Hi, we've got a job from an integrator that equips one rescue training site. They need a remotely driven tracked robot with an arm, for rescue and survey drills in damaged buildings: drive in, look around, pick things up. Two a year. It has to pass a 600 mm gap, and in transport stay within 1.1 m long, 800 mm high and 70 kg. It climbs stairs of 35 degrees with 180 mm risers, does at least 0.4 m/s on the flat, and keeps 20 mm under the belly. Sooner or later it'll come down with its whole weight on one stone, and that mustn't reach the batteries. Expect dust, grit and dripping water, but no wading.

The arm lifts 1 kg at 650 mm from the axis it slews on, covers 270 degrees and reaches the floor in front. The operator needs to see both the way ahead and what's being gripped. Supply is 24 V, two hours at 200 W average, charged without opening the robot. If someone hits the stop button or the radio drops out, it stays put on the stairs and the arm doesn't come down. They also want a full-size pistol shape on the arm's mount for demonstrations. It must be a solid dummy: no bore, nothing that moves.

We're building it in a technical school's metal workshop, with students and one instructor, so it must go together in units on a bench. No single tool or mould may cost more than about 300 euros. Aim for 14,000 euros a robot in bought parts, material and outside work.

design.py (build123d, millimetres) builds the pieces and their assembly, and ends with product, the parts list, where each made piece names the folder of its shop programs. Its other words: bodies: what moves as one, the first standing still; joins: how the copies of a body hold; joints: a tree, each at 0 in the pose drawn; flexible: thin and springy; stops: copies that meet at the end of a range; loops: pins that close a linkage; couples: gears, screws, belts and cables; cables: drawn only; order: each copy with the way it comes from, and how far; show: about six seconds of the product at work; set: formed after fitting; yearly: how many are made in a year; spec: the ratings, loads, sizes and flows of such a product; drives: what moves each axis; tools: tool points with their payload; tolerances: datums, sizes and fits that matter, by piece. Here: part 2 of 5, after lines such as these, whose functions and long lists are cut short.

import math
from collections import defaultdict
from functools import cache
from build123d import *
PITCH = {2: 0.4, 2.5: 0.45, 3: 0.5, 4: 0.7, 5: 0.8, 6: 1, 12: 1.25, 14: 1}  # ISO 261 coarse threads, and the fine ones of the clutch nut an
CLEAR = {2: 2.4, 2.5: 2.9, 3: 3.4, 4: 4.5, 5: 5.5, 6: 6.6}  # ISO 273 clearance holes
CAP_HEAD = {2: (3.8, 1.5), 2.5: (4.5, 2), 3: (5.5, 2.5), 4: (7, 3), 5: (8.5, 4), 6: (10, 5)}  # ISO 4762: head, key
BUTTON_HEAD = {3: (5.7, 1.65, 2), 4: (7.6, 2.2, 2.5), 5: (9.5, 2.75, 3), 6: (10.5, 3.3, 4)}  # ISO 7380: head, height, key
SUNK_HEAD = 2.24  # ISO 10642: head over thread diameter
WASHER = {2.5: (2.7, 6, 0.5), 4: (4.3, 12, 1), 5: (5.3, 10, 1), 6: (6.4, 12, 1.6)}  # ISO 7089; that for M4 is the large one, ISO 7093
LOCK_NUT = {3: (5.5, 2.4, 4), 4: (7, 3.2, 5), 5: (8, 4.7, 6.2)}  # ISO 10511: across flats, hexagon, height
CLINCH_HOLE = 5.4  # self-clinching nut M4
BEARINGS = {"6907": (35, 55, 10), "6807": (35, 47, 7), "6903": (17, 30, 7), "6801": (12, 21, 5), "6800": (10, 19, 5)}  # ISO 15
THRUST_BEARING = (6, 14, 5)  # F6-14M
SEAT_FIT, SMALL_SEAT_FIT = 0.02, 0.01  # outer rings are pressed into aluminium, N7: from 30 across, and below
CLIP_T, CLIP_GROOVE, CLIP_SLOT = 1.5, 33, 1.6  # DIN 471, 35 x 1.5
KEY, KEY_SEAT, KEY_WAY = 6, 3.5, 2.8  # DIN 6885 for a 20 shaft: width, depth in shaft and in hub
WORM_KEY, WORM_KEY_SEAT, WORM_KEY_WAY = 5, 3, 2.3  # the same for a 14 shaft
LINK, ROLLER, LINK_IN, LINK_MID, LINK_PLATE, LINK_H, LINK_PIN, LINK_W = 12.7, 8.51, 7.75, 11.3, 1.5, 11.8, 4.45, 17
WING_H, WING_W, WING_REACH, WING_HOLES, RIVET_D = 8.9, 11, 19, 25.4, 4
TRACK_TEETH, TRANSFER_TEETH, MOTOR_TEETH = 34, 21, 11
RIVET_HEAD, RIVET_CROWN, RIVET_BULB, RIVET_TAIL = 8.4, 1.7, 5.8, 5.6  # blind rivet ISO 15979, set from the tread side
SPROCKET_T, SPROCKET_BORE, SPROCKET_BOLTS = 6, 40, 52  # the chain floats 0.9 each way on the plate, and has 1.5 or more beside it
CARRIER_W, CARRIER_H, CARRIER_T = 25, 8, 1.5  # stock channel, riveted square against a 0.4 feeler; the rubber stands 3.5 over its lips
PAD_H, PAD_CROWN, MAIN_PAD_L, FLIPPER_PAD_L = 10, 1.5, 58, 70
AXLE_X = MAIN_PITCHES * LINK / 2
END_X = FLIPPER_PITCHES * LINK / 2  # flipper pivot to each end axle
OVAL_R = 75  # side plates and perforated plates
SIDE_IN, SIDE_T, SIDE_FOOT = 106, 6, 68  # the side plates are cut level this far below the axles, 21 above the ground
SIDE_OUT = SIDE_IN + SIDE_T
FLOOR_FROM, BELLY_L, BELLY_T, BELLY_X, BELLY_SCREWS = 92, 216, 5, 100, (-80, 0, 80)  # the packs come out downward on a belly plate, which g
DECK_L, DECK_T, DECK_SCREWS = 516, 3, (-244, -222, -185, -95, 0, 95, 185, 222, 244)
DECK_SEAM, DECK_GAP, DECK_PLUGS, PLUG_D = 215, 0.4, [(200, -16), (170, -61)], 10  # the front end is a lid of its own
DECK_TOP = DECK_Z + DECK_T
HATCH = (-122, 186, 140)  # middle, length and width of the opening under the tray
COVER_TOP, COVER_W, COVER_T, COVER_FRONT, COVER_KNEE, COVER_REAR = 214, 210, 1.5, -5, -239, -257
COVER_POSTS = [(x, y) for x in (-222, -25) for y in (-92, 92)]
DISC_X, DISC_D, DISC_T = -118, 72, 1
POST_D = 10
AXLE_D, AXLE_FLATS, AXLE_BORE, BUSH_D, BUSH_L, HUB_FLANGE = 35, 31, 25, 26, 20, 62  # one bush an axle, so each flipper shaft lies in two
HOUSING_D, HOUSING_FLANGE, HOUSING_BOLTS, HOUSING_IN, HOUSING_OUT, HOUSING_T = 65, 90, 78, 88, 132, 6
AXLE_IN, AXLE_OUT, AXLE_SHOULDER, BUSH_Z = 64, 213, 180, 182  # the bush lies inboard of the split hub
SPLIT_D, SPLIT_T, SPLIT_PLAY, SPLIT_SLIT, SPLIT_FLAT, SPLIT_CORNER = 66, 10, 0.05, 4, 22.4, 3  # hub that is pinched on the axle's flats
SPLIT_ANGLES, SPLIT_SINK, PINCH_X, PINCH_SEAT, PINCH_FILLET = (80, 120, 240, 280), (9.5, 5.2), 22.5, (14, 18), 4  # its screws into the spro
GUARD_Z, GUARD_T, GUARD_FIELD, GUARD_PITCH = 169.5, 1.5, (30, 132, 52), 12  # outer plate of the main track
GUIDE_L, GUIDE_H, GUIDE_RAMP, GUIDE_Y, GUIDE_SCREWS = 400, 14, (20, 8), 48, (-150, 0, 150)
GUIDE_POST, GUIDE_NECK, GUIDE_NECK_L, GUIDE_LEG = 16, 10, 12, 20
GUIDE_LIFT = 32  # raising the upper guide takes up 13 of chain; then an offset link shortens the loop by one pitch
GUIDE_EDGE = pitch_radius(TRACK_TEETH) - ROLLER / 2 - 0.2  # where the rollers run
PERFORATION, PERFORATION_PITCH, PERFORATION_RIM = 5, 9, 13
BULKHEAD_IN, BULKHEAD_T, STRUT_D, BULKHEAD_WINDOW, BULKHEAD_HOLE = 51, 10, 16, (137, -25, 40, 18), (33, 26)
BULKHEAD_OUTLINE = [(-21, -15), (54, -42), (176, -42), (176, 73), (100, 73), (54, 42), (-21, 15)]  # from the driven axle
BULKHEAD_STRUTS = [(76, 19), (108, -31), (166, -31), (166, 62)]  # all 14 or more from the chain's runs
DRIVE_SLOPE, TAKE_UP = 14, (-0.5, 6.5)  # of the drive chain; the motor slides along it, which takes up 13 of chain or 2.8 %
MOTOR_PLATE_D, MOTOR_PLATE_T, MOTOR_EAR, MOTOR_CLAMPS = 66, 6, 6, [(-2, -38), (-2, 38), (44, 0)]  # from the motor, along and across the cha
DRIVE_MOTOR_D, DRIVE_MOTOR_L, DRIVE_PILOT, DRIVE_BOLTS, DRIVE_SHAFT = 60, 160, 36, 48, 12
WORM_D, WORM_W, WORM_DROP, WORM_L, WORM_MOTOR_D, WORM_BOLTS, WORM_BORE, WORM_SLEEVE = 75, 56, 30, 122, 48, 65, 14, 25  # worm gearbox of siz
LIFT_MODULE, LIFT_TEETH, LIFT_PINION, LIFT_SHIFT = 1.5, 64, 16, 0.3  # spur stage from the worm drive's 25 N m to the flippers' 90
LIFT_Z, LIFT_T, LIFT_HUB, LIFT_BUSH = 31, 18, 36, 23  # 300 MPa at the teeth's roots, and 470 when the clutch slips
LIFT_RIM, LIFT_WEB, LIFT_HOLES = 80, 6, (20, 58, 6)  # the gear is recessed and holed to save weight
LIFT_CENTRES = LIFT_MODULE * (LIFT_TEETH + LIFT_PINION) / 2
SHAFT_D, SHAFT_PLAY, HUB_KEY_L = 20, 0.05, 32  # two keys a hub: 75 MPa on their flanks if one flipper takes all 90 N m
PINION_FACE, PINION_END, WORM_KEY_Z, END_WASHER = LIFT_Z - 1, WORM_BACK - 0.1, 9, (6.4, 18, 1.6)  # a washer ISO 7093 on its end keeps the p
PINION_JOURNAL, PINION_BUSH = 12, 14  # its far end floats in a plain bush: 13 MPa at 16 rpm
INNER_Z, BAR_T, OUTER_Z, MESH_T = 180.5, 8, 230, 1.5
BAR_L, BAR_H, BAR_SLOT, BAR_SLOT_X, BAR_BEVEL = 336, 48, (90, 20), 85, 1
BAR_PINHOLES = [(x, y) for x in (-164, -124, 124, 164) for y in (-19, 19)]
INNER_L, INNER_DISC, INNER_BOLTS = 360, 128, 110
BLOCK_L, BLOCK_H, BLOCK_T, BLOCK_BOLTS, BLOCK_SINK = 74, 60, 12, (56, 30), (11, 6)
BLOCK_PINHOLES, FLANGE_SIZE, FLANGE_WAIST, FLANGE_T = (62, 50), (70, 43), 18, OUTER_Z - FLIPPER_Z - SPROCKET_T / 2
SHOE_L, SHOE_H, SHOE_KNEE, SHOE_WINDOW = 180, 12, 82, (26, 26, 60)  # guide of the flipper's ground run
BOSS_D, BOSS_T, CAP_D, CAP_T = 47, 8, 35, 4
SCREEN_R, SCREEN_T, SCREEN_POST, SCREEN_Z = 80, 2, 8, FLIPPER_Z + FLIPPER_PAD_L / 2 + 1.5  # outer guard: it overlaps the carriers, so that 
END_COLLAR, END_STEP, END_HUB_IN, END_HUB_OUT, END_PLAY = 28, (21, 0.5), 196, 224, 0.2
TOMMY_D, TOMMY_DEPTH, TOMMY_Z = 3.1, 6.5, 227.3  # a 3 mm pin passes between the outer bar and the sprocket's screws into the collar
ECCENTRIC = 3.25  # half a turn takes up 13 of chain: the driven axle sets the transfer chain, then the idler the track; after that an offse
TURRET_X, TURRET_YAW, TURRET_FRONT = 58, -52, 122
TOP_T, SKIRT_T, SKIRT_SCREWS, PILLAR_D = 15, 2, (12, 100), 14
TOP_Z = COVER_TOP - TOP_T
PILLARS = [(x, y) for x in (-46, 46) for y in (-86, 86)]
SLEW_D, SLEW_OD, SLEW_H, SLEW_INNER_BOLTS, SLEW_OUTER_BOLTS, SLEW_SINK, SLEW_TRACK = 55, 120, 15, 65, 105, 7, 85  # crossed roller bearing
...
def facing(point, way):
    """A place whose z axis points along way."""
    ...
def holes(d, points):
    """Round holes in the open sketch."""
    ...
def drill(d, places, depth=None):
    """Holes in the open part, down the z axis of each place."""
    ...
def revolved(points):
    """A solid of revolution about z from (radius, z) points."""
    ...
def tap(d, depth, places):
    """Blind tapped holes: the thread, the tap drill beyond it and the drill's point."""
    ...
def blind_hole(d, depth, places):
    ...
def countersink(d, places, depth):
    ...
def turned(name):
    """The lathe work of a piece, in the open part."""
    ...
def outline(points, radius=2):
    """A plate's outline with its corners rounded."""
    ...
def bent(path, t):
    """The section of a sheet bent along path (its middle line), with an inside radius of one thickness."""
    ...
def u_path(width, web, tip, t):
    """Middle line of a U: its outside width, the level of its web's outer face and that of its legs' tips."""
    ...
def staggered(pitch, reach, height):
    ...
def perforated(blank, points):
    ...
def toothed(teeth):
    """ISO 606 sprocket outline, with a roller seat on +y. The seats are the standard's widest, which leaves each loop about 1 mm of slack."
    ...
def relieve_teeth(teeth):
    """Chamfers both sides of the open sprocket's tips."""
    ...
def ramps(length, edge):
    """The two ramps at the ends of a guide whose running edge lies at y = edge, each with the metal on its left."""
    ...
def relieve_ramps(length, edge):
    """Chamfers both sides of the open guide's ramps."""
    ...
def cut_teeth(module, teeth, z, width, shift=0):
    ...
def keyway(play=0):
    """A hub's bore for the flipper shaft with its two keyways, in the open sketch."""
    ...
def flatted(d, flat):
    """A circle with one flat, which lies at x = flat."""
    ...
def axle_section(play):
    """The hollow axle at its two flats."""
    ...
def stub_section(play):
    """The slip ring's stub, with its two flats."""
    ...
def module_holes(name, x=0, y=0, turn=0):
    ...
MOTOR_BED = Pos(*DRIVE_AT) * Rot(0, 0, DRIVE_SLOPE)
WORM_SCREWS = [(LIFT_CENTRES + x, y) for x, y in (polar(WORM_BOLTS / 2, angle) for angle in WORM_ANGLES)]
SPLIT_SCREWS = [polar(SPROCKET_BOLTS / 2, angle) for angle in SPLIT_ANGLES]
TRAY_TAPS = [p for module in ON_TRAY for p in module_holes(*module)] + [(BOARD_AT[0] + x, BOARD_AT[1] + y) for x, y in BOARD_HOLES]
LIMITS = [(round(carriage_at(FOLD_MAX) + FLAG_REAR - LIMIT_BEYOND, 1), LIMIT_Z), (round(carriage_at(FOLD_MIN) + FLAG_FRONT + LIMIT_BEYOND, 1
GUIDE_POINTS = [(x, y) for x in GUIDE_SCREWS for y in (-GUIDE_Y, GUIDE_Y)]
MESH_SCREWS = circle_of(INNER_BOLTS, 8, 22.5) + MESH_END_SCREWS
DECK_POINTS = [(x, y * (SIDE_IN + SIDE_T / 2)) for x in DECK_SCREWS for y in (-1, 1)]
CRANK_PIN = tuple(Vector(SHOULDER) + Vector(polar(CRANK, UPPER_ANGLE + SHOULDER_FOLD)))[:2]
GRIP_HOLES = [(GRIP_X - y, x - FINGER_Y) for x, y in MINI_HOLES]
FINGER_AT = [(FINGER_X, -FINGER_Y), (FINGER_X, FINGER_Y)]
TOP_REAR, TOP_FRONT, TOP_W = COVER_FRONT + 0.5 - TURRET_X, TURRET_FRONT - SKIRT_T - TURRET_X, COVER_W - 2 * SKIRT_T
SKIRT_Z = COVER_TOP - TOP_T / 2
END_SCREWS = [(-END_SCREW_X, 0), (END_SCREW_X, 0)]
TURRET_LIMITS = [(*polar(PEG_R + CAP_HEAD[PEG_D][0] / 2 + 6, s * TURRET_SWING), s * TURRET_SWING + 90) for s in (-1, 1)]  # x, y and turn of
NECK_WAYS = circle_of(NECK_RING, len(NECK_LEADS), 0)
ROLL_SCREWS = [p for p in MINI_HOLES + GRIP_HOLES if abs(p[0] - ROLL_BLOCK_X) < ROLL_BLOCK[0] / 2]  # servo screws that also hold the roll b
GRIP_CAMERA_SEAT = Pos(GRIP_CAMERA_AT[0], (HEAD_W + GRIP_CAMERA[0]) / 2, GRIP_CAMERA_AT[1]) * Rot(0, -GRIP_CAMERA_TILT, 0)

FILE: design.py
def make_bulkhead():
    """It bears both shafts of the flippers' spur stage, and the drive motor slides in its window."""
    x, y, *window = BULKHEAD_WINDOW
    with BuildPart() as plate:
        with BuildSketch():
            add(outline(BULKHEAD_OUTLINE, 10))
            holes(LIFT_BUSH, [(0, 0)])
            holes(PINION_BUSH, [(LIFT_CENTRES, 0)])
            holes(BULKHEAD_HOLE[1], [(BULKHEAD_HOLE[0], 0)])
            holes(CLEAR[6], WORM_SCREWS)
            holes(5, [MOTOR_BED * Pos(p) for p in MOTOR_CLAMPS])
            with Locations(MOTOR_BED * Pos(sum(TAKE_UP) / 2, 0)):
                SlotCenterToCenter(TAKE_UP[1] - TAKE_UP[0], DRIVE_MOTOR_D + 2, mode=SUB)
            with Locations((x, y)):
                SlotOverall(*window, mode=SUB)
        extrude(amount=BULKHEAD_T)
        countersink(6, [facing((x, y, 0), (0, 0, -1)) for x, y in BULKHEAD_STRUTS], BULKHEAD_T)
    return plate.part


def make_motor_plate():
    """x runs along the drive chain. The motor is levered outward until the chain gives 3, and its three ears are clamped."""
    travel, slots = TAKE_UP[1] - TAKE_UP[0], [(x - sum(TAKE_UP) / 2, y) for x, y in MOTOR_CLAMPS]
    (across, reach), (along, _), ear = slots[1], slots[2], travel + 2 * MOTOR_EAR
    with BuildPart() as plate:
        with BuildSketch():
            Circle(MOTOR_PLATE_D / 2)
            with Locations((across, 0)):
                RectangleRounded(ear, 2 * (reach + MOTOR_EAR), MOTOR_EAR)
            RectangleRounded(along + ear / 2, ear, MOTOR_EAR, align=(Align.MIN, Align.CENTER))
            with Locations(*slots):
                SlotCenterToCenter(travel, CLEAR[5], mode=SUB)
            holes(DRIVE_PILOT + 0.2, [(0, 0)])
        extrude(amount=MOTOR_PLATE_T)
        countersink(5, [(x, y, MOTOR_PLATE_T) for x, y in circle_of(DRIVE_BOLTS)], MOTOR_PLATE_T)
    return plate.part


def make_deck():
    with BuildPart() as deck:
        with BuildSketch():
            with Locations(((DECK_SEAM - DECK_L / 2) / 2, 0)):
                RectangleRounded(DECK_SEAM + DECK_L / 2, 2 * SIDE_OUT, 1)
            with Locations((HATCH[0], 0)):
                RectangleRounded(*HATCH[1:], 10, mode=SUB)
            holes(14, [(TURRET_X, SLEW_CENTRES)])
            with Locations((TURRET_X, 0)):
                add(stub_section(2 * STUB_FLOAT), mode=SUB)
            for d, at in DECK_PORTS.items():
                holes(d, at)
            holes(CLEAR[5], [(TURRET_X + x, y) for x, y in PILLARS])
            holes(STOP_D + 0.2, [STOP_AT])
            holes(PLUG_D, DECK_PLUGS)
            holes(CLEAR[4], COVER_POSTS)
            holes(3.2, [p for p in DECK_POINTS if p[0] < DECK_SEAM])
            holes(3, TRAY_SCREWS + [(TURRET_X + x, y) for x, y, _ in TURRET_LIMITS])
            holes(CLEAR[4], [(x, y) for x, y in TRAY_TAPS if abs(x - HATCH[0]) > HATCH[1] / 2 or abs(y) > HATCH[2] / 2])  # room for screw tips
        extrude(amount=DECK_T)
        countersink(4, [(TURRET_X + x, SLEW_CENTRES + y, DECK_T) for x, y in SLEW_MOTOR_HOLES], DECK_T)
        countersink(4, [facing((TURRET_X + x, y, 0), (0, 0, -1)) for x, y in LUG_SCREWS], DECK_T)
    return deck.part


def make_deck_lid():
    rear, front = DECK_SEAM + DECK_GAP, DECK_L / 2
    with BuildPart() as lid:
        with BuildSketch():
            with Locations(((rear + front) / 2, 0)):
                RectangleRounded(front - rear, 2 * SIDE_OUT, 1)
            holes(3.2, [p for p in DECK_POINTS if p[0] > DECK_SEAM])
        extrude(amount=DECK_T)
    return lid.part


def make_deck_cover():
    t, foot = COVER_T, DECK_TOP + 0.3
    lean = (COVER_KNEE - COVER_REAR) / (COVER_TOP - foot)
    with BuildPart() as cover:
        extrude(Plane.YZ.offset(COVER_REAR) * bent(u_path(COVER_W, COVER_TOP, foot, t), t), amount=COVER_FRONT - COVER_REAR, dir=(1, 0, 0))
        with BuildSketch(Plane.XZ):  # the sides follow the sloping end, below a corner relief
            Polygon((COVER_FRONT, foot), (COVER_FRONT, COVER_TOP), (COVER_KNEE + 3 * t, COVER_TOP), (COVER_KNEE + 3 * t, COVER_TOP - 3 * t),
                    (COVER_KNEE - 3 * t * lean, COVER_TOP - 3 * t), (COVER_REAR, foot), align=None)
        extrude(amount=COVER_W, both=True, mode=BOTH)
        end = [(COVER_KNEE + 4 * t, COVER_TOP - t / 2), (COVER_KNEE + t / 2, COVER_TOP - t / 2), (COVER_REAR + t / 2 + t * lean, foot + t / 2)]
        extrude(Plane.XZ * bent(end, t), amount=COVER_W / 2 - 2.5 * t, both=True)
        drill(CLEAR[4], COVER_POSTS)
    return cover.part


def make_deck_disc():
    with BuildPart() as disc:
        Cylinder(DISC_D / 2, DISC_T, align=UP)
    return disc.part


def make_tray():
    with BuildPart() as tray:
        with BuildSketch():
            with Locations((HATCH[0], 0)):
                RectangleRounded(*TRAY_SIZE, 4)
            with Locations((TRAY_SLOT[0], 0)):
                SlotOverall(*TRAY_SLOT[1:], rotation=90, mode=SUB)
            holes(30, [TRAY_PORT])
            holes(CLEAR[3], TRAY_SCREWS)
            holes(3, TRAY_TAPS)
        extrude(amount=TRAY_T)
    return tray.part


def make_pack_clamp():
    with BuildPart() as clamp:
        with BuildSketch():
            RectangleRounded(2 * POST_X + 20, 2 * POST_Y + 18, 6)
            with Locations(*[(s * POST_SIDE[0] / 2, s * POST_SIDE[1]) for s in (-1, 1)]):
                RectangleRounded(POST_SIDE[0] + 12, 12, 5)
            holes(CLEAR[4], PACK_POSTS)
            holes(3, [p for module in ON_CLAMP for p in module_holes(*module)])
            holes(40, [PACK_PORT])
        extrude(amount=CLAMP_T)
    return clamp.part


def make_pack_foam():
    with BuildPart() as foam:
        with BuildSketch():
            RectangleRounded(104, 156, 4)
            holes(42, [PACK_PORT])
        extrude(amount=FOAM_T)
    return foam.part


def make_pack_cushion():
    with BuildPart() as cushion:
        with BuildSketch():
            Rectangle(CRADLE_W, 2 * SIDE_IN)
            with Locations(*[(0, s * (SIDE_IN - CUSHION_STRIP / 2)) for s in (-1, 1)]):
                Rectangle(2 * FLOOR_FROM, CUSHION_STRIP)
            holes(POST_D - 0.4, grid(2 * POST_X, 2 * POST_Y))
        extrude(amount=CUSHION_T)
    return cushion.part


def make_pack_cradle():
    with BuildPart() as cradle:
        with BuildSketch():
            Rectangle(CRADLE_W, 2 * (POST_Y + POST_D))
            with Locations((-PACK_X, 0), (PACK_X, 0)):
                Rectangle(*PACK[:2], mode=SUB)
            holes(POST_D - 0.4, grid(2 * POST_X, 2 * POST_Y))
        extrude(amount=CRADLE_T)
    return cradle.part


def make_controller():
    with BuildPart() as board:
        with BuildSketch():
            Rectangle(*BOARD_SIZE)
            holes(3.2, BOARD_HOLES)
        extrude(amount=BOARD_T)
    return board.part


def plain_turned(name):
    with BuildPart() as piece:
        turned(name)
    return piece.part


def sawn_tube(name):
    d, wall, length = TUBES[name]
    with BuildPart() as tube:
        with BuildSketch():
            Circle(d / 2)
            Circle(d / 2 - wall, mode=SUB)
        extrude(amount=length)
    return tube.part


def make_pack_post():
    return plain_turned("pack_post")


def make_cover_post():
    return plain_turned("cover_post")


def make_bulkhead_strut():
    return plain_turned("bulkhead_strut")


def make_worm_spacer():
    return plain_turned("worm_spacer")


# ======== Axles and tracks
def make_housing():
    with BuildPart() as housing:
        turned("housing")
        drill(CLEAR[5], circle_of(HOUSING_BOLTS))
    return housing.part


def make_hollow_axle():
    with BuildPart() as axle:
        turned("hollow_axle")
        add(ring(CLIP_GROOVE, 2 * AXLE_D, AXLE_GROOVE, AXLE_GROOVE + CLIP_SLOT), mode=SUB)
        for z0, z1 in AXLE_FLAT_SPANS:
            with Locations(*[(0, s * (AXLE_FLATS / 2 + 5), z0) for s in (-1, 1)]):
                Box(AXLE_D, 10, z1 - z0, align=UP, mode=SUB)
        drill(5, circle_of(SPROCKET_BOLTS))
    return axle.part


def make_axle_spacer():
    return plain_turned("axle_spacer")


def make_flipper_shaft():
    with BuildPart() as shaft:
        turned("flipper_shaft")
        with Locations(*[Pos(0, 0, z) * Rot(0, 0, angle) for z in SHAFT_KEYS for angle in (0, 180)]):
            add(make_key(KEY, KEY_SEAT, SHAFT_D), mode=SUB)
    return shaft.part


def make_flipper_gear():
    d, circle, count = LIFT_HOLES
    with BuildPart() as gear:
        turned("flipper_gear")
        cut_teeth(LIFT_MODULE, LIFT_TEETH, LIFT_Z, LIFT_T, -LIFT_SHIFT)
        Box(KEY, SHAFT_D + 2 * KEY_WAY, 2 * BULKHEAD_IN, mode=SUB)
        drill(d, circle_of(circle, count, 30))
        drill(5, [facing((LIFT_HUB / 2, 0, LIFT_KEY_Z), (1, 0, 0))], LIFT_HUB / 2)
    return gear.part


def make_flipper_pinion():
    """Cut on its shaft, which lies in the worm drive's bore and in a bush beyond the teeth."""
    with BuildPart() as pinion:
        turned("flipper_pinion")
        cut_teeth(LIFT_MODULE, LIFT_PINION, PINION_FACE, BULKHEAD_IN - PINION_FACE, LIFT_SHIFT)
        add(Pos(0, 0, WORM_KEY_Z) * make_key(WORM_KEY, WORM_KEY_SEAT, WORM_BORE), mode=SUB)
        tap(6, 17, [facing((0, 0, PINION_END), (0, 0, -1))])
    return pinion.part


def make_track_sprocket():
    with BuildPart() as sprocket:
        with BuildSketch():
            add(toothed(TRACK_TEETH))
            holes(SPROCKET_BORE, [(0, 0)])
            holes(CLEAR[5], circle_of(SPROCKET_BOLTS))
            holes(20, circle_of(92, 8, 0))
            holes(10, circle_of(106, 8, 22.5))
            holes(8, circle_of(76, 8, 22.5))
        extrude(amount=SPROCKET_T)
        relieve_teeth(TRACK_TEETH)
    return sprocket.part

def make_transfer_sprocket():
    with BuildPart() as sprocket:
        with BuildSketch():
            add(toothed(TRANSFER_TEETH))
            holes(SPROCKET_BORE, [(0, 0)])
            holes(CLEAR[5], circle_of(SPROCKET_BOLTS, 4, 0))
        extrude(amount=SPROCKET_T)
        relieve_teeth(TRANSFER_TEETH)
    return sprocket.part


def make_axle_sprocket():
    """It lies against the ends of the axle's flats, and is driven through the screws of its hub."""
    with BuildPart() as sprocket:
        with BuildSketch():
            add(toothed(TRANSFER_TEETH))
            add(axle_section(0.2), mode=SUB)
            holes(5, SPLIT_SCREWS)
        extrude(amount=SPROCKET_T)
        relieve_teeth(TRANSFER_TEETH)
    return sprocket.part


def split_hub_outline():
    with BuildSketch() as plan:
        Circle(SPLIT_D / 2)
        with Locations(PINCH_SEAT):
            RectangleRounded(SPLIT_D, SPLIT_D, PINCH_FILLET, align=(Align.MIN, Align.MIN), mode=SUB)
    return plan.sketch


def make_sprocket_hub():
    """The screw across its slit lies close to the bore, and draws it round the axle and onto its flats with 10 kN."""
    with BuildPart() as hub:
        with BuildSketch():
            add(split_hub_outline())
            add(axle_section(SPLIT_PLAY), mode=SUB)
            RectangleRounded(SPLIT_FLAT, AXLE_FLATS + SPLIT_PLAY, SPLIT_CORNER, mode=SUB)
            Rectangle(SPLIT_D, SPLIT_SLIT, align=(Align.MIN, Align.CENTER), mode=SUB)
            holes(CLEAR[5], SPLIT_SCREWS)
        extrude(amount=SPLIT_T)
        drill(SPLIT_SINK[0], [(x, y, SPLIT_T) for x, y in SPLIT_SCREWS], SPLIT_SINK[1])
        pinch = facing((PINCH_X, PINCH_SEAT[1], SPLIT_T / 2), (0, 1, 0))
        drill(CLEAR[5], [pinch], PINCH_SEAT[1])
        drill(5, [pinch], SPLIT_D)
    return hub.part


def make_chain_guide():
    """The rollers run on its outer edge. It is clamped by its slotted legs, whose outer ends rest on the posts until it is raised."""
    with BuildPart() as guide:
        with BuildSketch():
            right, left = ramps(GUIDE_L, GUIDE_EDGE)
            Polygon((GUIDE_L / 2, GUIDE_EDGE - GUIDE_H), *right, *left, (-GUIDE_L / 2, GUIDE_EDGE - GUIDE_H), align=None)
            with Locations(*[(x, GUIDE_Y - GUIDE_LIFT / 2) for x in GUIDE_SCREWS]):
                SlotCenterToCenter(GUIDE_LIFT, GUIDE_LEG, rotation=90)
                SlotCenterToCenter(GUIDE_LIFT, GUIDE_NECK + 0.3, rotation=90, mode=SUB)
        extrude(amount=SPROCKET_T)
        relieve_ramps(GUIDE_L, GUIDE_EDGE)
    return guide.part


def make_guide_spacer():
    return plain_turned("guide_spacer")


def make_guard_spacer():
    return plain_turned("guard_spacer")


def make_track_guard():
    near, far, high = GUARD_FIELD
    with BuildPart() as guard:
        with BuildSketch(mode=Mode.PRIVATE) as blank:
            SlotCenterToCenter(2 * AXLE_X, 2 * OVAL_R)
            holes(SPROCKET_BORE + 4, [(-AXLE_X, 0), (AXLE_X, 0)])
            holes(CLEAR[6], GUIDE_POINTS)
        extrude(perforated(blank.sketch, [p for p in staggered(GUARD_PITCH, far, high) if near <= abs(p[0]) <= far]), amount=GUARD_T)
    return guard.part


def carrier(length):
    """A length of channel; it stands on the wings at y = 0."""
    with BuildPart() as channel:
        with BuildSketch():
            Rectangle(CARRIER_W, CARRIER_H, align=(Align.CENTER, Align.MIN))
            with Locations((0, CARRIER_T)):
                Rectangle(CARRIER_W - 2 * CARRIER_T, CARRIER_H, align=(Align.CENTER, Align.MIN), mode=SUB)
        extrude(amount=length / 2, both=True)
        drill(RIVET_D + 0.1, [facing((0, 0, s * WING_HOLES / 2), (0, 1, 0)) for s in (-1, 1)])
    return channel.part


def pad(length):
    """Crowned rubber, with a pocket over each rivet."""
    half, shoulder = CARRIER_W / 2 - CARRIER_T, PAD_H - PAD_CROWN
    with BuildPart() as rubber:
        with BuildSketch():
            with BuildLine():
                Polyline((-half, shoulder), (-half, 0), (half, 0), (half, shoulder))
                ThreePointArc((half, shoulder), (0, PAD_H), (-half, shoulder))
            make_face()
        extrude(amount=length / 2, both=True)
        drill(RIVET_HEAD + 0.6, [facing((0, 0, s * WING_HOLES / 2), (0, -1, 0)) for s in (-1, 1)], RIVET_CROWN + 0.8)
    return rubber.part


def make_main_carrier():
    return carrier(MAIN_PAD_L)


def make_flipper_carrier():
    return carrier(FLIPPER_PAD_L)


def make_main_pad():
    return pad(MAIN_PAD_L)


def make_flipper_pad():
    return pad(FLIPPER_PAD_L)


# ======== Flippers
def mesh_plate(r, t, d, screws):
    """A perforated oval beside a flipper's chain, held by screws of thread d."""
    field = [(y, x) for x, y in staggered(PERFORATION_PITCH, OVAL_R, END_X + OVAL_R)]
    inside = lambda x, y: math.hypot(max(abs(x) - END_X, 0), y) <= OVAL_R - PERFORATION_RIM and abs(x) > INNER_DISC / 2
    with BuildPart() as plate:
        with BuildSketch(mode=Mode.PRIVATE) as blank:
            SlotCenterToCenter(2 * END_X, 2 * r)
            holes(50, [(0, 0)])
            holes(CLEAR[d], screws)
            holes(PERFORATION + 1, END_SCREWS)  # for the key that slackens an end axle
        extrude(perforated(blank.sketch, [p for p in field if inside(*p) and all(math.dist(p, q) > 7 for q in screws + END_SCREWS)]), amount=t)
    return plate.part


def make_perforated_plate():
    return mesh_plate(OVAL_R, MESH_T, 4, MESH_SCREWS)


def make_flipper_guard():
    return mesh_plate(SCREEN_R, SCREEN_T, 3, BAR_PINHOLES)


def make_guard_post():
    return plain_turned("guard_post")


def make_inner_bar():
    _, seat, width = BEARINGS["6807"]
    with BuildPart() as bar:
        with BuildSketch():
            RectangleRounded(INNER_L, BAR_H, 4)
            Circle(INNER_DISC / 2)
            holes(seat - 4, [(0, 0)])
            holes(20, circle_of(80, 8, 0))
            holes(4, MESH_SCREWS)
            with Locations((-100, 0), (100, 0)):
                SlotOverall(56, BAR_SLOT[1], mode=SUB)
        extrude(amount=BAR_T)
        Cylinder((seat - SEAT_FIT) / 2, AXLE_SHOULDER + width - INNER_Z, align=UP, mode=SUB)
        countersink(6, [facing((x, y, 0), (0, 0, -1)) for x, y in END_SCREWS], BAR_T)
    return bar.part


def make_outer_bar():
    with BuildPart() as bar:
        with BuildSketch():
            RectangleRounded(BAR_L, BAR_H, 1)
            with Locations((-BAR_SLOT_X, 0), (BAR_SLOT_X, 0)):
                SlotOverall(*BAR_SLOT, mode=SUB)
            keyway()
            holes(CLEAR[6], grid(*BLOCK_BOLTS))
            holes(3, BAR_PINHOLES)
        extrude(amount=BAR_T)
        slots = [w for w in bar.faces().sort_by(Axis.Z)[-1].inner_wires() if w.length > BAR_SLOT[0] * 2]
        chamfer([edge for slot in slots for edge in slot.edges()], BAR_BEVEL)
        countersink(6, [(x, y, BAR_T) for x, y in END_SCREWS], BAR_T)
    return bar.part


def make_hub_block():
    with BuildPart() as block:
        with BuildSketch():
            RectangleRounded(BLOCK_L, BLOCK_H, 1)
            keyway()
            holes(CLEAR[6], grid(*BLOCK_BOLTS))
            holes(3, grid(*BLOCK_PINHOLES))
        extrude(amount=BLOCK_T)
        drill(BLOCK_SINK[0], [(x, y, BLOCK_T) for x, y in grid(*BLOCK_BOLTS)], BLOCK_SINK[1])
    return block.part


def make_hub_flange():
    """Lengthens the keyed hub inward, as far as the guide."""
    with BuildPart() as flange:
        with BuildSketch():
            RectangleRounded(*FLANGE_SIZE, 6)
            holes(FLANGE_WAIST, [(s * FLANGE_SIZE[0] / 2, 0) for s in (-1, 1)])
            keyway()
            holes(CLEAR[6], grid(*BLOCK_BOLTS))
        extrude(amount=FLANGE_T)
    return flange.part


def make_flipper_guide():
    """The rollers of the ground run bear on its lower edge. The four hub screws end in it."""
    (w, h), back, (near, top, far) = FLANGE_SIZE, SHOE_H - GUIDE_EDGE, SHOE_WINDOW
    half = [(w / 2, h / 2), (w / 2, -BLOCK_BOLTS[1] / 2), (SHOE_KNEE, back), (SHOE_L / 2, back)]
    left, right = ramps(SHOE_L, -GUIDE_EDGE)
    with BuildPart() as guide:
        with BuildSketch() as plan:
            Polygon(*[(-x, y) for x, y in half], *left, *right, *half[::-1], align=None)
            fillet(plan.vertices().group_by(Axis.Y)[-1], 6)
            add(outline([(-near, -top), (-far, back), (far, back), (near, -top)], 3), mode=SUB)
            keyway(play=0.2)
            holes(6, grid(*BLOCK_BOLTS))
        extrude(amount=SPROCKET_T)
        relieve_ramps(SHOE_L, -GUIDE_EDGE)
    return guide.part


def make_hub_boss():
    return plain_turned("hub_boss")


def make_hub_cap():
    with BuildPart() as cap:
        turned("hub_cap")
        countersink(6, [(0, 0, CAP_T)], CAP_T)
    return cap.part


def make_end_axle():
    """Its screws lie off its centre: turned and held by a pin in its collar, it moves the sprocket outward."""
    with BuildPart() as axle:
        turned("end_axle")
        blind_hole(TOMMY_D, TOMMY_DEPTH, [facing((x, y, TOMMY_Z), (x, y, 0)) for x, y in circle_of(END_COLLAR, 4, 0)[1:]])
        tap(6, 14, [facing((ECCENTRIC, 0, INNER_FACE), (0, 0, -1)), Pos(ECCENTRIC, 0, OUTER_Z)])
    return axle.part


def make_end_spacer():
    return plain_turned("end_spacer")


def make_end_sleeve():
    return plain_turned("end_sleeve")


def make_end_hub():
    with BuildPart() as hub:
        turned("end_hub")
        drill(5, circle_of(SPROCKET_BOLTS, 8))
    return hub.part


# ======== Turret
def skirt_screws():
    return [facing((x - TURRET_X, s * TOP_W / 2, SKIRT_Z), (0, s, 0)) for x in SKIRT_SCREWS for s in (-1, 1)]


def make_turret_top():
    with BuildPart() as top:
        with BuildSketch(Plane.XY.offset(TOP_Z)):
            with Locations(((TOP_REAR + TOP_FRONT) / 2, 0)):
                RectangleRounded(TOP_FRONT - TOP_REAR, TOP_W, 2.5)
            holes(SLEW_TRACK + 3, [(0, 0)])
            holes(5, circle_of(SLEW_OUTER_BOLTS, 8, 22.5))
        extrude(amount=TOP_T)
        drill(SLEW_OD + 0.1, [(0, 0, COVER_TOP)], SLEW_SINK)
        drill(PIVOT_BUSH, [facing((0, SLEW_CENTRES, TOP_Z), (0, 0, -1))], CLUTCH_POCKET)  # for the bush at the pinion's far end
        countersink(5, [(x, y, COVER_TOP) for x, y in PILLARS], TOP_T)
        tap(4, 7, skirt_screws())
    return top.part


def make_turret_skirt():
    foot = DECK_TOP + 0.3
    with BuildPart() as skirt:
        path = [(x, y) for y, x in u_path(COVER_W, TOP_FRONT + SKIRT_T, TOP_REAR, SKIRT_T)]
        extrude(Pos(0, 0, foot) * bent(path, SKIRT_T), amount=COVER_TOP - foot, dir=(0, 0, 1))
        drill(CLEAR[4], skirt_screws()[::2])
        drill(6, [facing((x, 0, z), (0, 1, 0)) for x, z in ((-43, 196), (-20, 196), (-40, 178))])  # vents
        drill(CHARGE_D + 0.2, [facing((0, CHARGE_Y, PANEL_Z), (1, 0, 0))])
        drill(SWITCH_D + 0.2, [facing((0, SWITCH_Y, PANEL_Z), (1, 0, 0))])
    return skirt.part


def make_turret_pillar():
    return plain_turned("turret_pillar")


def make_turret_neck():
    with BuildPart() as neck:
        turned("turret_neck")
        drill(CLEAR[5], circle_of(SLEW_INNER_BOLTS))
        tap(4, 10, [facing((x, y, SLEW_GEAR_Z + SLEW_GEAR_T), (0, 0, -1)) for x, y in circle_of(GEAR_BOLTS, 4, -TURRET_YAW)])
        drill(4, [facing((NECK_WAIST / 2, 0, SLIP_SCREW_Z), (1, 0, 0))], NECK_WAIST / 2)
    return neck.part


def make_turret_gear():
    with BuildPart() as gear:
        turned("turret_gear")
        cut_teeth(SLEW_MODULE, SLEW_TEETH, 0, SLEW_GEAR_T)
        drill(CLEAR[4], circle_of(GEAR_BOLTS, 4, 0))
        drill(16, circle_of(64, 8, TURRET_YAW + 22.5))
        drill(PEG_D, [polar(PEG_R, TURRET_YAW)])
    return gear.part


def make_turret_stop():
    flank = TURRET_END + math.degrees(math.asin(CAP_HEAD[PEG_D][0] / 2 / PEG_R))
    near, far = LUG_REACH
    with BuildPart() as lug:
        with BuildSketch():
            add(outline([polar(near, flank), polar(far, flank), polar(far, -flank), polar(near, -flank)], 1))
            holes(4, LUG_SCREWS)
        extrude(amount=LUG_T)
    return lug.part


def make_neck_seal():
    """It is glued on the neck's end, and the slip ring's leads are drawn through it before their plugs go on."""
    with BuildPart() as seal:
        with BuildSketch():
            Circle(NECK_PILOT / 2)
            for d, at in zip(NECK_LEADS, NECK_WAYS):
                holes(d, [at])
        extrude(amount=SEAL_T)
    return seal.part


def make_turret_pinion():
    with BuildPart() as pinion:
        turned("turret_pinion")
        cut_teeth(SLEW_MODULE, SLEW_PINION, 0, PINION_T)
    return pinion.part


def make_clutch_hub():
    """Driven by the flat of the motor's shaft, it carries the pinion between two linings and runs in a bush at its far end."""
    with BuildPart() as hub:
        turned("clutch_hub")
        extrude(flatted(SLEW_SHAFT, SLEW_FLAT), amount=CLUTCH_STEPS[-1], mode=SUB)
        with Locations((CLUTCH_FLAT, 0, CLUTCH_FLAT_Z)):
            Box(CLUTCH_D, CLUTCH_D, CLUTCH_STEPS[-1], align=(Align.MIN, Align.CENTER, Align.MIN), mode=SUB)
        drill(4, [facing((CLUTCH_D / 2, 0, CLUTCH_FLANGE / 2), (1, 0, 0))], CLUTCH_D / 2)
    return hub.part


def make_clutch_plate():
    """Its flat keeps a slipping pinion from turning the nut."""
    with BuildPart() as plate:
        with BuildSketch():
            Circle(CLUTCH_D / 2)
            add(flatted(CLUTCH_SEAT + 0.2, CLUTCH_FLAT + 0.1), mode=SUB)
        extrude(amount=CLUTCH_PLATE_T)
    return plate.part


def make_turntable():
    with BuildPart() as table:
        with BuildSketch():
            Circle(SLEW_OD / 2)
            holes(NECK_PILOT, [(0, 0)])
            holes(CLEAR[5], circle_of(SLEW_INNER_BOLTS))
        extrude(amount=TABLE_T)
    return table.part


def make_arm_base():
    with BuildPart() as base:
        with BuildSketch() as plan:
            Rectangle(BASE_L, 2 * CHEEK_IN)
            fillet(plan.vertices().group_by(Axis.X)[0], 10)  # clear of the holder's screw
            fillet(plan.vertices().group_by(Axis.X)[-1], 1)
            holes(HARNESS_D, [(0, 0)])
            holes(CLEAR[5], circle_of(SLEW_INNER_BOLTS))
        extrude(amount=BASE_T)
        Cylinder(NECK_PILOT / 2, SEAL_SEAT, align=UP, mode=SUB)
        tap(5, 9, [facing((x, s * CHEEK_IN, BASE_T / 2), (0, s, 0)) for x in BASE_SCREWS for s in (-1, 1)])
        tap(4, 8, [facing((BASE_L / 2, y, BASE_T / 2), (1, 0, 0)) for y in BACK_SCREWS])
    return base.part


def make_pedestal():
    with BuildPart() as plate:
        with BuildSketch():
            add(outline(PEDESTAL_OUTLINE, 3))
            holes(PIN_D, [SHOULDER, CRANK_PIN])
            holes(CLEAR[5], [(x, BASE_Z + BASE_T / 2) for x in BASE_SCREWS])
            holes(4, HOLDER_SCREWS)
        extrude(amount=CHEEK_T)
    return plate.part


def make_housing_back():
    with BuildPart() as back:
        with BuildSketch():
            with Locations((0, (HOOD_Z + HOOD_REAR_TOP) / 2)):
                RectangleRounded(HOOD_W, HOOD_REAR_TOP - HOOD_Z, 2)
            holes(CLEAR[3], HOOD_SCREWS)
            holes(CLEAR[4], [(y, BASE_Z + BASE_T / 2) for y in BACK_SCREWS])
            with Locations((0, BACK_PORT[0])):
                SlotOverall(*BACK_PORT[1:], mode=SUB)
            holes(3, [p for module in IN_HOOD for p in module_holes(*module)])
        extrude(amount=BACK_T)
    return back.part


def make_hood():
    """Open at the back, where x = 0."""
    w = HOOD_WALL
    side = lambda i, x0: [(x0, HOOD_Z + i), (HOOD_L - i, HOOD_Z + i), (HOOD_L - i, HOOD_FRONT_TOP - i * 0.6), (10, HOOD_REAR_TOP - i), (x0, HOOD_REAR_TOP - i)]
    with BuildPart() as hood:
        with BuildSketch(Plane.XZ):
            Polygon(*side(0, 0), align=None)
        extrude(amount=HOOD_W / 2, both=True)
        fillet(hood.edges().filter_by(lambda e: e.center().X > 1), 2)
        with BuildSketch(Plane.XZ):
            Polygon(*side(w, -1), align=None)
        extrude(amount=HOOD_W / 2 - w, both=True, mode=SUB)
        with BuildSketch(Plane.YZ):
            with Locations(*HOOD_SCREWS):
                Rectangle(11, 13)
        extrude(amount=14)
        drill(2.3, [facing((0, y, z), (-1, 0, 0)) for y, z in HOOD_SCREWS], 10)
        drill(8, [facing((23, -HOOD_W / 2, 296), (0, -1, 0))], 2 * w)  # the transmitter's leads
        with Locations((HOOD_L - 4, 0, HOOD_FRONT_TOP + 1.5)):  # rib along the top's front edge
            Cylinder(2, HOOD_W - 6, rotation=(90, 0, 0))
        with Locations((HOOD_L / 2 - 1, -HOOD_W / 2, HOOD_LEDGE)):  # ledge over the transmitter
            Box(HOOD_L - 4, 4, 3)
    return hood.part


def make_dummy():
    """One solid shape: x along the top, from its rear lower corner."""
    with BuildPart() as dummy:
        with BuildSketch(Plane.YZ) as top:
            Rectangle(SLIDE_H, SLIDE_W, align=(Align.MIN, Align.CENTER))
            fillet(top.vertices().group_by(Axis.X)[-1], 9)
        extrude(amount=SLIDE_L)
        with BuildSketch():
            add(outline([(2, 1), (-5, -8), (-23, -9), (-22, -14), (-6, -18), *DUMMY_GRIP, (60, -15), (153, -13), (196, -12), (196, 1)], 1.5))
            add(outline([(50, -14), (103, -13), (101, -33), (92, -41), (48, -42)], 6))
            add(outline([(68, -17), (99, -17), (97, -31), (90, -37), (70, -38)], 4), mode=SUB)
        extrude(amount=10, both=True)
        extrude(outline([(19, -5), (48, -8), (49, -30), (26, -95), (-16, -95)], 5), amount=GRIP_W / 2, both=True)
        extrude(outline([(3, 10), (3, 20), (-7, 26), (-10, 22)], 1), amount=4, both=True)
        with Locations((14, SLIDE_H), (SLIDE_L - 8, SLIDE_H)):
            Box(7, 5, 4)
        with Locations((SLIDE_L, 11)):
            Cylinder(8, 5, rotation=(0, 90, 0))
        with Locations((81, -7)):
            Cylinder(2.5, SLIDE_W)
        with Locations(*[(x, 7, s * SLIDE_W / 2) for x in range(17, 48, 3) for s in (-1, 1)]):
            Box(1.4, 12, 1.6, mode=SUB)
        with Locations((86, SLIDE_H, SLIDE_W / 2)):
            Box(28, 16, 9, mode=SUB)
        drill(CLEAR[4], [(Pos(DUMMY_AT) * Rot(0, 0, DUMMY_TILT)).inverse() * Pos(p) for p in CLAMP_SCREWS])
    return dummy.part


def make_holder():
    with BuildPart() as holder:
        extrude(Pos(0, 0, HOLDER_IN) * outline(HOLDER_OUTLINE, 3), amount=HOLDER_OUT - HOLDER_IN, dir=(0, 0, 1))
        with Locations(*[(x, y, CHEEK_OUT) for x, y in HOLDER_SCREWS]):
            Cylinder(6, HOLDER_IN - CHEEK_OUT, align=UP)
        with BuildSketch(Plane(Pos(*DUMMY_AT, DUMMY_Z) * Rot(0, 0, DUMMY_TILT))):
            rise = Vector(DUMMY_GRIP[0]) - Vector(DUMMY_GRIP[1])
            Polygon(*DUMMY_GRIP[1:3], Vector(DUMMY_GRIP[2]) + rise * 1.5, Vector(DUMMY_GRIP[1]) + rise * 1.5, align=None)
            offset(amount=0.3, kind=Kind.INTERSECTION)
        extrude(amount=GRIP_W / 2 + 0.3, both=True, mode=SUB)
        drill(CLEAR[4], HOLDER_SCREWS + CLAMP_SCREWS)
    return holder.part


def make_clamp_block():  # takes the two screws through the dummy's grip; a plain block
    span = math.dist(*CLAMP_SCREWS)
    with BuildPart() as block:
        Box(*CLAMP_SIZE, align=UP)
        tap(4, 12, [facing((s * span / 2, 0, 0), (0, 0, -1)) for s in (-1, 1)])
    return block.part


# ======== Arm
def channel(points, tongue):
    """A folded channel with its flanges cut to points, and the holes of the screw drive."""
    reach = points[0][0]
    section = [(y, z) for z, y in u_path(CHANNEL_W, WEB_Y, min(y for _, y in points), CHANNEL_T)]
    extrude(Plane.YZ * bent(section, CHANNEL_T), amount=reach, both=True)
    with BuildSketch() as side:
        Polygon(*points, align=None)
        fillet(side.vertices().filter_by(lambda v: v.Y < 10), 3)
    extrude(side.sketch, amount=CHANNEL_W, both=True, mode=BOTH)
    with BuildSketch(Plane.XZ.offset(-WEB_Y)) as web:
        with Locations((RAIL_X + RAIL_L / 2, 0)):
            RectangleRounded(RAIL_L, tongue, 3)
    extrude(web.sketch, amount=CHANNEL_T)
    drill(PIVOT_BUSH, [(0, 0)])
    drill(CLEAR[5], [(TRUNNION_X, SCREW_Y)])
    drill(CLEAR[3], [facing((x, WEB_Y, 0), (0, 1, 0)) for x in RAIL_HOLES], CHANNEL_T)
    drill(3, [facing((x, WEB_Y, z), (0, 1, 0)) for x, z in LIMITS], CHANNEL_T)


def make_upper_arm():
    with BuildPart() as arm:
        channel(UPPER_OUTLINE, UPPER_TONGUE)
        drill(CLEAR[5], GUSSET_BOLTS + ANCHOR_BOLTS + [UPPER_FLANGE_HOLE])
        drill(CLEAR[3], [UPPER_PINHOLE])
        drill(TIE_HOLE, [facing((x, WEB_Y, z), (0, 1, 0)) for x, z in UPPER_WEB_HOLES + [(x, UPPER_TIE[0][0]) for x in UPPER_TIES]], CHANNEL_T)
    return arm.part


def make_forearm():
    with BuildPart() as arm:
        channel(FORE_OUTLINE, FORE_TONGUE)
        drill(CLEAR[4], FORK_BOLTS)
        drill(TIE_HOLE, [facing((x, WEB_Y, FORE_TIE[0][0]), (0, 1, 0)) for x in FORE_TIES], CHANNEL_T)
        drill(20, [facing((WEB_PORT[0], WEB_Y, WEB_PORT[1]), (0, 1, 0))], CHANNEL_T)  # for the leads of motor and switches
    return arm.part


def make_gusset():
    with BuildPart() as plate:
        with BuildSketch():
            add(outline(GUSSET_OUTLINE))
            holes(PIN_D, [ELBOW])
            holes(CLEAR[5], GUSSET_BOLTS)
        extrude(amount=CHEEK_T)
    return plate.part


def make_anchor_plate():
    with BuildPart() as plate:
        with BuildSketch():
            add(outline(ANCHOR_OUTLINE))
            holes(PIN_D, [ANCHOR])
            holes(CLEAR[5], ANCHOR_BOLTS + ANCHOR_HOLES)
        extrude(amount=CHEEK_T)
    return plate.part


def rod(shift, turn):
    """A flat link from its crank pin (at the origin) to the carriage."""
    diamond = lambda long, short: outline([(long, 0), (0, short), (-long, 0), (0, -short)], 5)
    with BuildPart() as link:
        with BuildSketch():
            with Locations((0, shift)):
                Rectangle(ROD_L, ROD_W, align=(Align.MIN, Align.CENTER))
            add(Rot(0, 0, 90) * diamond(*ROD_EYE))
            add(Pos(ROD_L, 0) * Rot(0, 0, turn) * diamond(*ROD_HEAD))
            holes(PIVOT_BUSH, [(0, 0)])
            holes(15, [(ROD_L, 0)])
            holes(4, [(ROD_L + x, y) for x, y in circle_of(ROD_BOLTS, 2, turn)])
        extrude(amount=ROD_T)
    return link.part


def make_shoulder_link():
    return rod(*ROD_SET["shoulder"])


def make_elbow_link():
    return rod(*ROD_SET["elbow"])


def rod_cap(points, pinholes=()):
    with BuildPart() as cap:
        with BuildSketch():
            add(outline(points))
            holes(BEARINGS["6800"][1] - SMALL_SEAT_FIT, [(0, 0)])
            holes(CLEAR[4], [*circle_of(ROD_BOLTS, 2, 0), *pinholes])
        extrude(amount=ROD_CAP_T)
    return cap.part


def make_shoulder_cap():
    return rod_cap([(-27, -7), (-10, -15), (10, -15), (27, -7), (27, 7), (10, 15), (-10, 15), (-27, 7)])

def make_elbow_cap():
    return rod_cap([(-25, -16), (25, -16), (25, 16), (-25, 16)], [(19, 9)])


def make_pivot_pin():
    return plain_turned("pivot_pin")


def make_cross_pin():
    return plain_turned("cross_pin")


def make_pivot_tube():
    return sawn_tube("pivot_tube")


def make_thrust_block():
    """z runs along the lead screw, from the motor's face."""
    width = THRUST_BEARING[2]
    half = CHANNEL_W / 2 - CHANNEL_T
    with BuildPart() as block:
        with BuildSketch():
            RectangleRounded(2 * half, THRUST_H, 1)
            holes(THRUST_BORE, [(0, 0)])
            holes(CLEAR[3], circle_of(ARM_MOTOR_BOLTS))
        extrude(amount=THRUST_L)
        Cylinder(ARM_MOTOR_PILOT / 2, COUPLING_ROOM, align=UP, mode=SUB)
        Cylinder(THRUST_SEAT / 2, THRUST_L - width - THRUST_WEB, align=UP, mode=SUB)
        drill(THRUST_SEAT, [(0, 0, THRUST_L)], width)
        drill(10, [facing((0, -THRUST_H / 2, 3 + COUPLING_L / 2), (0, -1, 0))], THRUST_H / 2)  # way to both of the coupling's screws
        tap(5, 10, [facing((s * half, 0, TRUNNION_X - THRUST_X), (s, 0, 0)) for s in (-1, 1)])
    return block.part


def carriage_side():
    """x is measured from the cross pin."""
    rear, front = CARRIAGE_X - CARRIAGE_L / 2, CARRIAGE_X + CARRIAGE_L / 2
    with BuildSketch() as side:
        Polygon((rear, CARRIAGE_TOP), (rear, -24), (-CARRIAGE_EYE, ROD_Y + 8), (-CARRIAGE_EYE, ROD_Y - CARRIAGE_EYE), (CARRIAGE_EYE, ROD_Y - CARRIAGE_EYE), (front, -22), (front, CARRIAGE_TOP), align=None)
        fillet(side.vertices().filter_by(lambda v: v.Y < 0), 7)
        holes(CROSS_PIN_D, [(0, ROD_Y)])
    return side.sketch


def make_carriage():
    with BuildPart() as carriage:
        extrude(carriage_side(), amount=CARRIAGE_W / 2, both=True)
        with Locations(*[(0, CARRIAGE_FOOT - 50, s * (CARRIAGE_LEG / 2 + 10)) for s in (-1, 1)]):
            Box(200, 100, 20, mode=SUB)
        drill(NUT_D, [facing((0, SCREW_Y, 0), (1, 0, 0))])
        drill(CLEAR[3], [facing((CARRIAGE_X + x, 0, z), (0, 1, 0)) for x, z in grid(*RUNNER_HOLES)])
        drill(4, [(CARRIAGE_X, SCREW_Y, CARRIAGE_W / 2)], CARRIAGE_W / 2)
        drill(4, [facing((0, ROD_Y - CARRIAGE_EYE, 0), (0, -1, 0))], CARRIAGE_EYE)
        tap(3, 7, [(x, y, CARRIAGE_W / 2) for x, y in FLAG_HOLES])
    return carriage.part


def make_switch_flag():
    (x, y), top = FLAG_HOLES[1], WEB_Y - CHANNEL_T - 1
    with BuildPart() as flag:
        with BuildSketch():
            add(outline([(FLAG_REAR, y - 3.5), (x + 3.5, y - 3.5), (x + 3.5, y + 3.5), (FLAG_FRONT, y + 3.5), (FLAG_FRONT, top), (FLAG_REAR, top)], 1))
            holes(CLEAR[3], FLAG_HOLES)
        extrude(amount=FLAG_T)
    return flag.part


# ======== Wrist and head
def make_wrist_fork():
    with BuildPart() as fork:
        path = [(x, z) for z, x in u_path(CHANNEL_W - 2 * CHANNEL_T, FORK_FRONT, FORK_X, WRIST_T)]
        extrude(Plane.XZ.offset(-FORK_Y[0]) * bent(path, WRIST_T), amount=FORK_Y[1] - FORK_Y[0], dir=(0, 1, 0))
        drill(CLEAR[4], FORK_BOLTS)
        drill(CLEAR[3], [facing((0, WRIST[1] + y, z), (1, 0, 0)) for y, z in BRACKET_BOLTS])
    return fork.part


def make_servo_bracket():
    """Built about the pitch axis."""
    back, t = FORK_FRONT - WRIST[0], WRIST_T
    with BuildPart() as bracket:
        extrude(Plane.XZ * bent([(back + t / 2, 22), (back + t / 2, SERVO_FACE - t / 2), (24, SERVO_FACE - t / 2)], t), amount=40, both=True)
        with BuildSketch():
            Polygon((back, -27), (20, -27), (24, -22), (24, 24), (15, 33), (back, 33), align=None)
        extrude(amount=40, both=True, mode=BOTH)
        drill(HORN_D + 2, [(0, 0)])
        drill(CLEAR[3], SERVO_HOLES)
        drill(3, [facing((0, y, z), (1, 0, 0)) for y, z in BRACKET_BOLTS])
    return bracket.part


def make_yoke():
    t, leg = WRIST_T, SERVO_FACE - HORN_H - WRIST_T / 2
    with BuildPart() as yoke:
        extrude(Plane.YZ * bent([(-20, leg), (SHELF_Y + t / 2, leg), (SHELF_Y + t / 2, 12)], t), amount=40, both=True)
        with BuildSketch() as side:
            Polygon((-12, -12), (12, -12), (28, 22), (28, SHELF_Y + t), (-4, SHELF_Y + t), (-4, 30), (-12, 10), align=None)
            fillet(side.vertices().filter_by(lambda v: v.Y < SHELF_Y), 9)
        extrude(amount=40, both=True, mode=BOTH)
        drill(CLEAR[3], circle_of(HORN_BOLTS))
        drill(CLEAR[2.5], [facing((ROLL_X + x, SHELF_Y + t, 0), (0, 1, 0)) for x in (-ROLL_BOLTS, 0, ROLL_BOLTS)], t)
    return yoke.part


def make_roll_hub():
    with BuildPart() as hub:
        turned("roll_hub")
        Box(MINI_SQUARE, MINI_SQUARE, 100, mode=SUB)
        drill(2.5, [(-ROLL_BOLTS, 0), (ROLL_BOLTS, 0)])
    return hub.part


def make_roll_block():
    with BuildPart() as block:
        with BuildSketch():
            with Locations((ROLL_BLOCK_X, 0)):
                RectangleRounded(*ROLL_BLOCK[:2], 5)
            holes(BEARINGS["6801"][1] - SMALL_SEAT_FIT, [(0, 0)])
            holes(CLEAR[2.5], ROLL_SCREWS)
        extrude(amount=ROLL_BLOCK[2])
    return block.part


def make_head_frame():
    """Built about the roll axis, with the top of its floor at z = 0."""
    with BuildPart() as frame:
        extrude(Plane.YZ * bent(u_path(HEAD_W, -HEAD_T, HEAD_H, HEAD_T), HEAD_T), amount=-HEAD_REAR, both=True)
        with BuildSketch(Plane.XZ):
            with BuildLine():
                Polyline((2, HEAD_H), (HEAD_REAR, HEAD_H), (HEAD_REAR, -HEAD_T), (HEAD_FRONT, -HEAD_T), (HEAD_FRONT, 4))
                RadiusArc((HEAD_FRONT, 4), (2, HEAD_H), -26)
            make_face()
        extrude(amount=HEAD_W, both=True, mode=BOTH)
        drill(ROLL_RELIEF, [(0, 0)])
        drill(CLEAR[2.5], MINI_HOLES + GRIP_HOLES)
        drill(CLEAR[3], FINGER_AT)
        drill(4.5, [facing((x, 0, z), (0, 1, 0)) for x, z in HEAD_SIDE_HOLES])
        drill(CLEAR[2], [GRIP_CAMERA_SEAT * facing((0, 0, z), (0, 1, 0)) for z in GRIP_CAMERA_SCREWS] + [facing((x, 0, z), (0, 1, 0)) for x, z in HEAD_PINHOLES])
    return frame.part


def make_head_lid():
    with BuildPart() as lid:
        with BuildSketch():
            with Locations(((HEAD_REAR + HEAD_FRONT) / 2, 0)):
                RectangleRounded(HEAD_FRONT - HEAD_REAR + 2, HEAD_W, 2)
            holes(FINGER_PIN, FINGER_AT)
            holes(9, [(GRIP_X, -FINGER_Y)])
            holes(CLEAR[2.5], MINI_HOLES)
        extrude(amount=LID_T)
    return lid.part


def make_finger_post():
    return plain_turned("finger_post")


def make_finger_gear():
    with BuildPart() as gear:
        turned("finger_gear")
        cut_teeth(GRIP_MODULE, GRIP_TEETH, 0, GRIP_T)
        drill(2, circle_of(2 * FINGER_DOWELS, 2, 90 - FINGER_CLOCK))
    return gear.part


def make_grip_pinion():
    with BuildPart() as pinion:
        turned("grip_pinion")
        cut_teeth(GRIP_MODULE, GRIP_PINION, 0, GRIP_T)
        Box(MINI_SQUARE, MINI_SQUARE, 100, mode=SUB)
    return pinion.part


def make_finger():
    with BuildPart() as finger:
        extrude(Plane.XZ * bent(FINGER_PATH, FINGER_T), amount=FINGER_W / 2, both=True)
        Cylinder(FINGER_ROOT / 2, FINGER_T, align=UP)
        drill(FINGER_PIN, [(0, 0)])
        drill(2, circle_of(2 * FINGER_DOWELS, 2, 90))
    return finger.part


def finger_slot():
    """The room of a finger's tip in its sleeve."""
    with BuildPart() as slot:
        with Locations((0, FINGER_W / 2, -SLEEVE_CAP / 2)):
            Box(FINGER_T, FINGER_W, SLEEVE_L - SLEEVE_CAP)
    return slot.part


def make_finger_sleeve():
    """z runs along the finger and y toward the other jaw. The vee along z hooks round wide things; the one across keeps a bar from swinging."""
    with BuildPart() as sleeve:
        Box(SLEEVE_W, SLEEVE_H, SLEEVE_L, align=(Align.CENTER, Align.MIN, Align.CENTER))
        fillet(sleeve.edges().filter_by(Axis.Y), SLEEVE_LAND)
        for plane, size in ((Plane.XY, SLEEVE_W), (Plane.ZY, SLEEVE_L)):
            mouth, root = size / 2 - SLEEVE_LAND, SLEEVE_H - SLEEVE_VEE
            with BuildSketch(plane):
                Polygon((-mouth, SLEEVE_H), (-0.5, root), (0.5, root), (mouth, SLEEVE_H), align=None)
            extrude(amount=SLEEVE_L, both=True, mode=SUB)
        add(finger_slot(), mode=SUB)
    return sleeve.part


def make_camera_stalk():
    with BuildPart() as stalk:
        extrude(Plane.XZ * bent(STALK_PATH, STALK_T), amount=5, both=True)
        with BuildSketch():
            RectangleRounded(12, 2 * FINGER_Y + 10, 2)
            holes(CLEAR[3], [(0, -FINGER_Y), (0, FINGER_Y)])
        extrude(amount=STALK_T)
        drill(CLEAR[2], [facing((0, 0, CAMERA_Y + z), (1, 0, 0)) for z in (-6, 6)])
    return stalk.part


# ======== Bought parts, simply drawn
def ring(bore, outside, z0, z1):
    return revolved([(bore / 2, z0), (outside / 2, z0), (outside / 2, z1), (bore / 2, z1)])


def key_socket(across, z, depth):
    with BuildSketch(Plane.XY.offset(z)) as socket:
        RegularPolygon(across / 2, 6, major_radius=False)
    extrude(socket.sketch, amount=-depth, mode=SUB)


@cache
def make_screw(name):
    """A socket screw by its name, such as ISO4762 M4x12."""
    kind, size = name.split(" M")
    d, length = (float(v) for v in size.split("x"))
    shank, key, top = [(0, -length), (d / 2 - 0.6 * PITCH[d], -length), (d / 2, 0.6 * PITCH[d] - length)], d / 2, 0
    if kind == "ISO4762":
        (head, key), top = CAP_HEAD[d], d
        points = [(d / 2, 0), (head / 2, 0), (head / 2, top)]
    elif kind == "ISO7380":
        head, top, key = BUTTON_HEAD[d]
        points = [(d / 2, 0), (head / 2, 0), (head / 2, 0.2 * top), (0.4 * head, 0.7 * top), (0.62 * key, top)]
    elif kind == "ISO10642":
        key, points = BUTTON_HEAD[d][2], [(d / 2, d / 2 - SUNK_HEAD * d / 2), (SUNK_HEAD * d / 2, 0)]
    else:
        points = [(d / 2, 0)]
    with BuildPart() as screw:
        add(revolved([*shank, *points, (0, top)]))
        key_socket(key, top, 0.35 * d)
    return screw.part


def make_tapping_screw():
    return revolved([(0, -9.5), (1.45, -8), (1.45, 0), (2.8, 0), (2.8, 1.4), (1.6, 2.4), (0, 2.4)])


def make_washer(d):
    bore, outside, t = WASHER[d]
    return ring(bore, outside, 0, t)


def make_lock_nut(d):
    across, hexagon, height = LOCK_NUT[d]
    with BuildPart() as nut:
        with BuildSketch():
            RegularPolygon(across / 2, 6, major_radius=False)
        extrude(amount=hexagon)
        Cylinder(0.46 * across, height, align=UP)
        drill(d, [(0, 0)])
    return nut.part


def make_clutch_nut():
    across, height = CLUTCH_NUT
    with BuildPart() as nut:
        with BuildSketch():
            RegularPolygon(across / 2, 6, major_radius=False)
            holes(CLUTCH_THREAD, [(0, 0)])
        extrude(amount=height)
    return nut.part


def make_disc_spring():
    """As fitted."""
    (bore, outside, t), high = DISC_SPRING, DISC_FREE - DISC_SQUEEZE
    return revolved([(outside / 2 - 0.5, 0), (outside / 2, 0), (outside / 2, t), (bore / 2 + 0.5, high), (bore / 2, high), (bore / 2, high - t)])


def make_clutch_lining():
    return ring(CLUTCH_SEAT, CLUTCH_D, 0, LINING_T)


def make_clinch_nut():
    return revolved([(2, -0.9), (CLINCH_HOLE / 2, -0.9), (CLINCH_HOLE / 2, 0), (3.95, 0), (3.95, 2), (2, 2)])


def make_rivet():
    """As set, swollen to fill its hole. Body and mandrel are drawn as one"""
    grip, r, bulb = LINK_PLATE + CARRIER_T, (RIVET_D + 0.1) / 2, RIVET_BULB / 2
    return revolved([(0, -grip - RIVET_TAIL), (0.8 * r, -grip - RIVET_TAIL), (bulb, -grip - 1.6), (bulb, -grip), (r, -grip), (r, 0), (RIVET_HEAD / 2, 0), (RIVET_HEAD / 2, 0.6), (0, RIVET_CROWN)])


def make_standoff():
    with BuildPart() as standoff:
        with BuildSketch():
            RegularPolygon(2.75, 6, major_radius=False)
            holes(3.2, [(0, 0)])
        extrude(amount=BOARD_LIFT)
    return standoff.part


def make_dowel():
    return revolved([(0, 0), (1, 0), (1, GRIP_T + FINGER_T), (0, GRIP_T + FINGER_T)])


def make_bearing_ring(name, outer):
    bore, outside, width = BEARINGS[name]
    race = bore + 0.32 * (outside - bore)
    seat, edge, free = (outside / 2, -0.3, race / 2 + 0.05) if outer else (bore / 2, 0.3, race / 2)
    return revolved([(free, 0), (seat + edge, 0), (seat, 0.3), (seat, width - 0.3), (seat + edge, width), (free, width)])


def make_thrust_washer(in_housing):
    """The housing's washer, drawn as one with the ball cage, or the shaft's."""
    bore, outside, width = THRUST_BEARING
    return ring(bore + 0.2, outside, 0, 0.7 * width) if in_housing else ring(bore, outside - 0.2, 0.7 * width + 0.05, width)


def make_circlip():
    with BuildPart() as clip:
        add(ring(CLIP_GROOVE, CLIP_GROOVE + 8, 0, CLIP_T))
        with Locations((AXLE_D / 2, 0)):
            Box(12, 5, 10, mode=SUB)
    return clip.part


def make_axle_bush():
    return ring(SHAFT_D, BUSH_D, 0, BUSH_L)


def make_gear_bush():
    return ring(SHAFT_D, LIFT_BUSH, 0, BULKHEAD_T)


def make_pinion_bush():
    return ring(PINION_JOURNAL, PINION_BUSH, 0, BULKHEAD_T)


def make_end_washer():
    bore, outside, t = END_WASHER
    return ring(bore, outside, 0, t)


def make_pivot_bush():
    r, t = PIN_D / 2, PIVOT_FLANGE_T
    return revolved([(r, -ROD_T), (PIVOT_BUSH / 2, -ROD_T), (PIVOT_BUSH / 2, 0), (PIVOT_FLANGE / 2, 0), (PIVOT_FLANGE / 2, t), (r, t)])


def make_key(width, seat, shaft):
    """As it lies in its shaft, on +y."""
    with BuildPart() as key:
        with BuildSketch(Plane.XZ.offset(seat - shaft / 2)):
            SlotOverall(HUB_KEY_L, width, rotation=90)
        extrude(amount=-width)
    return key.part
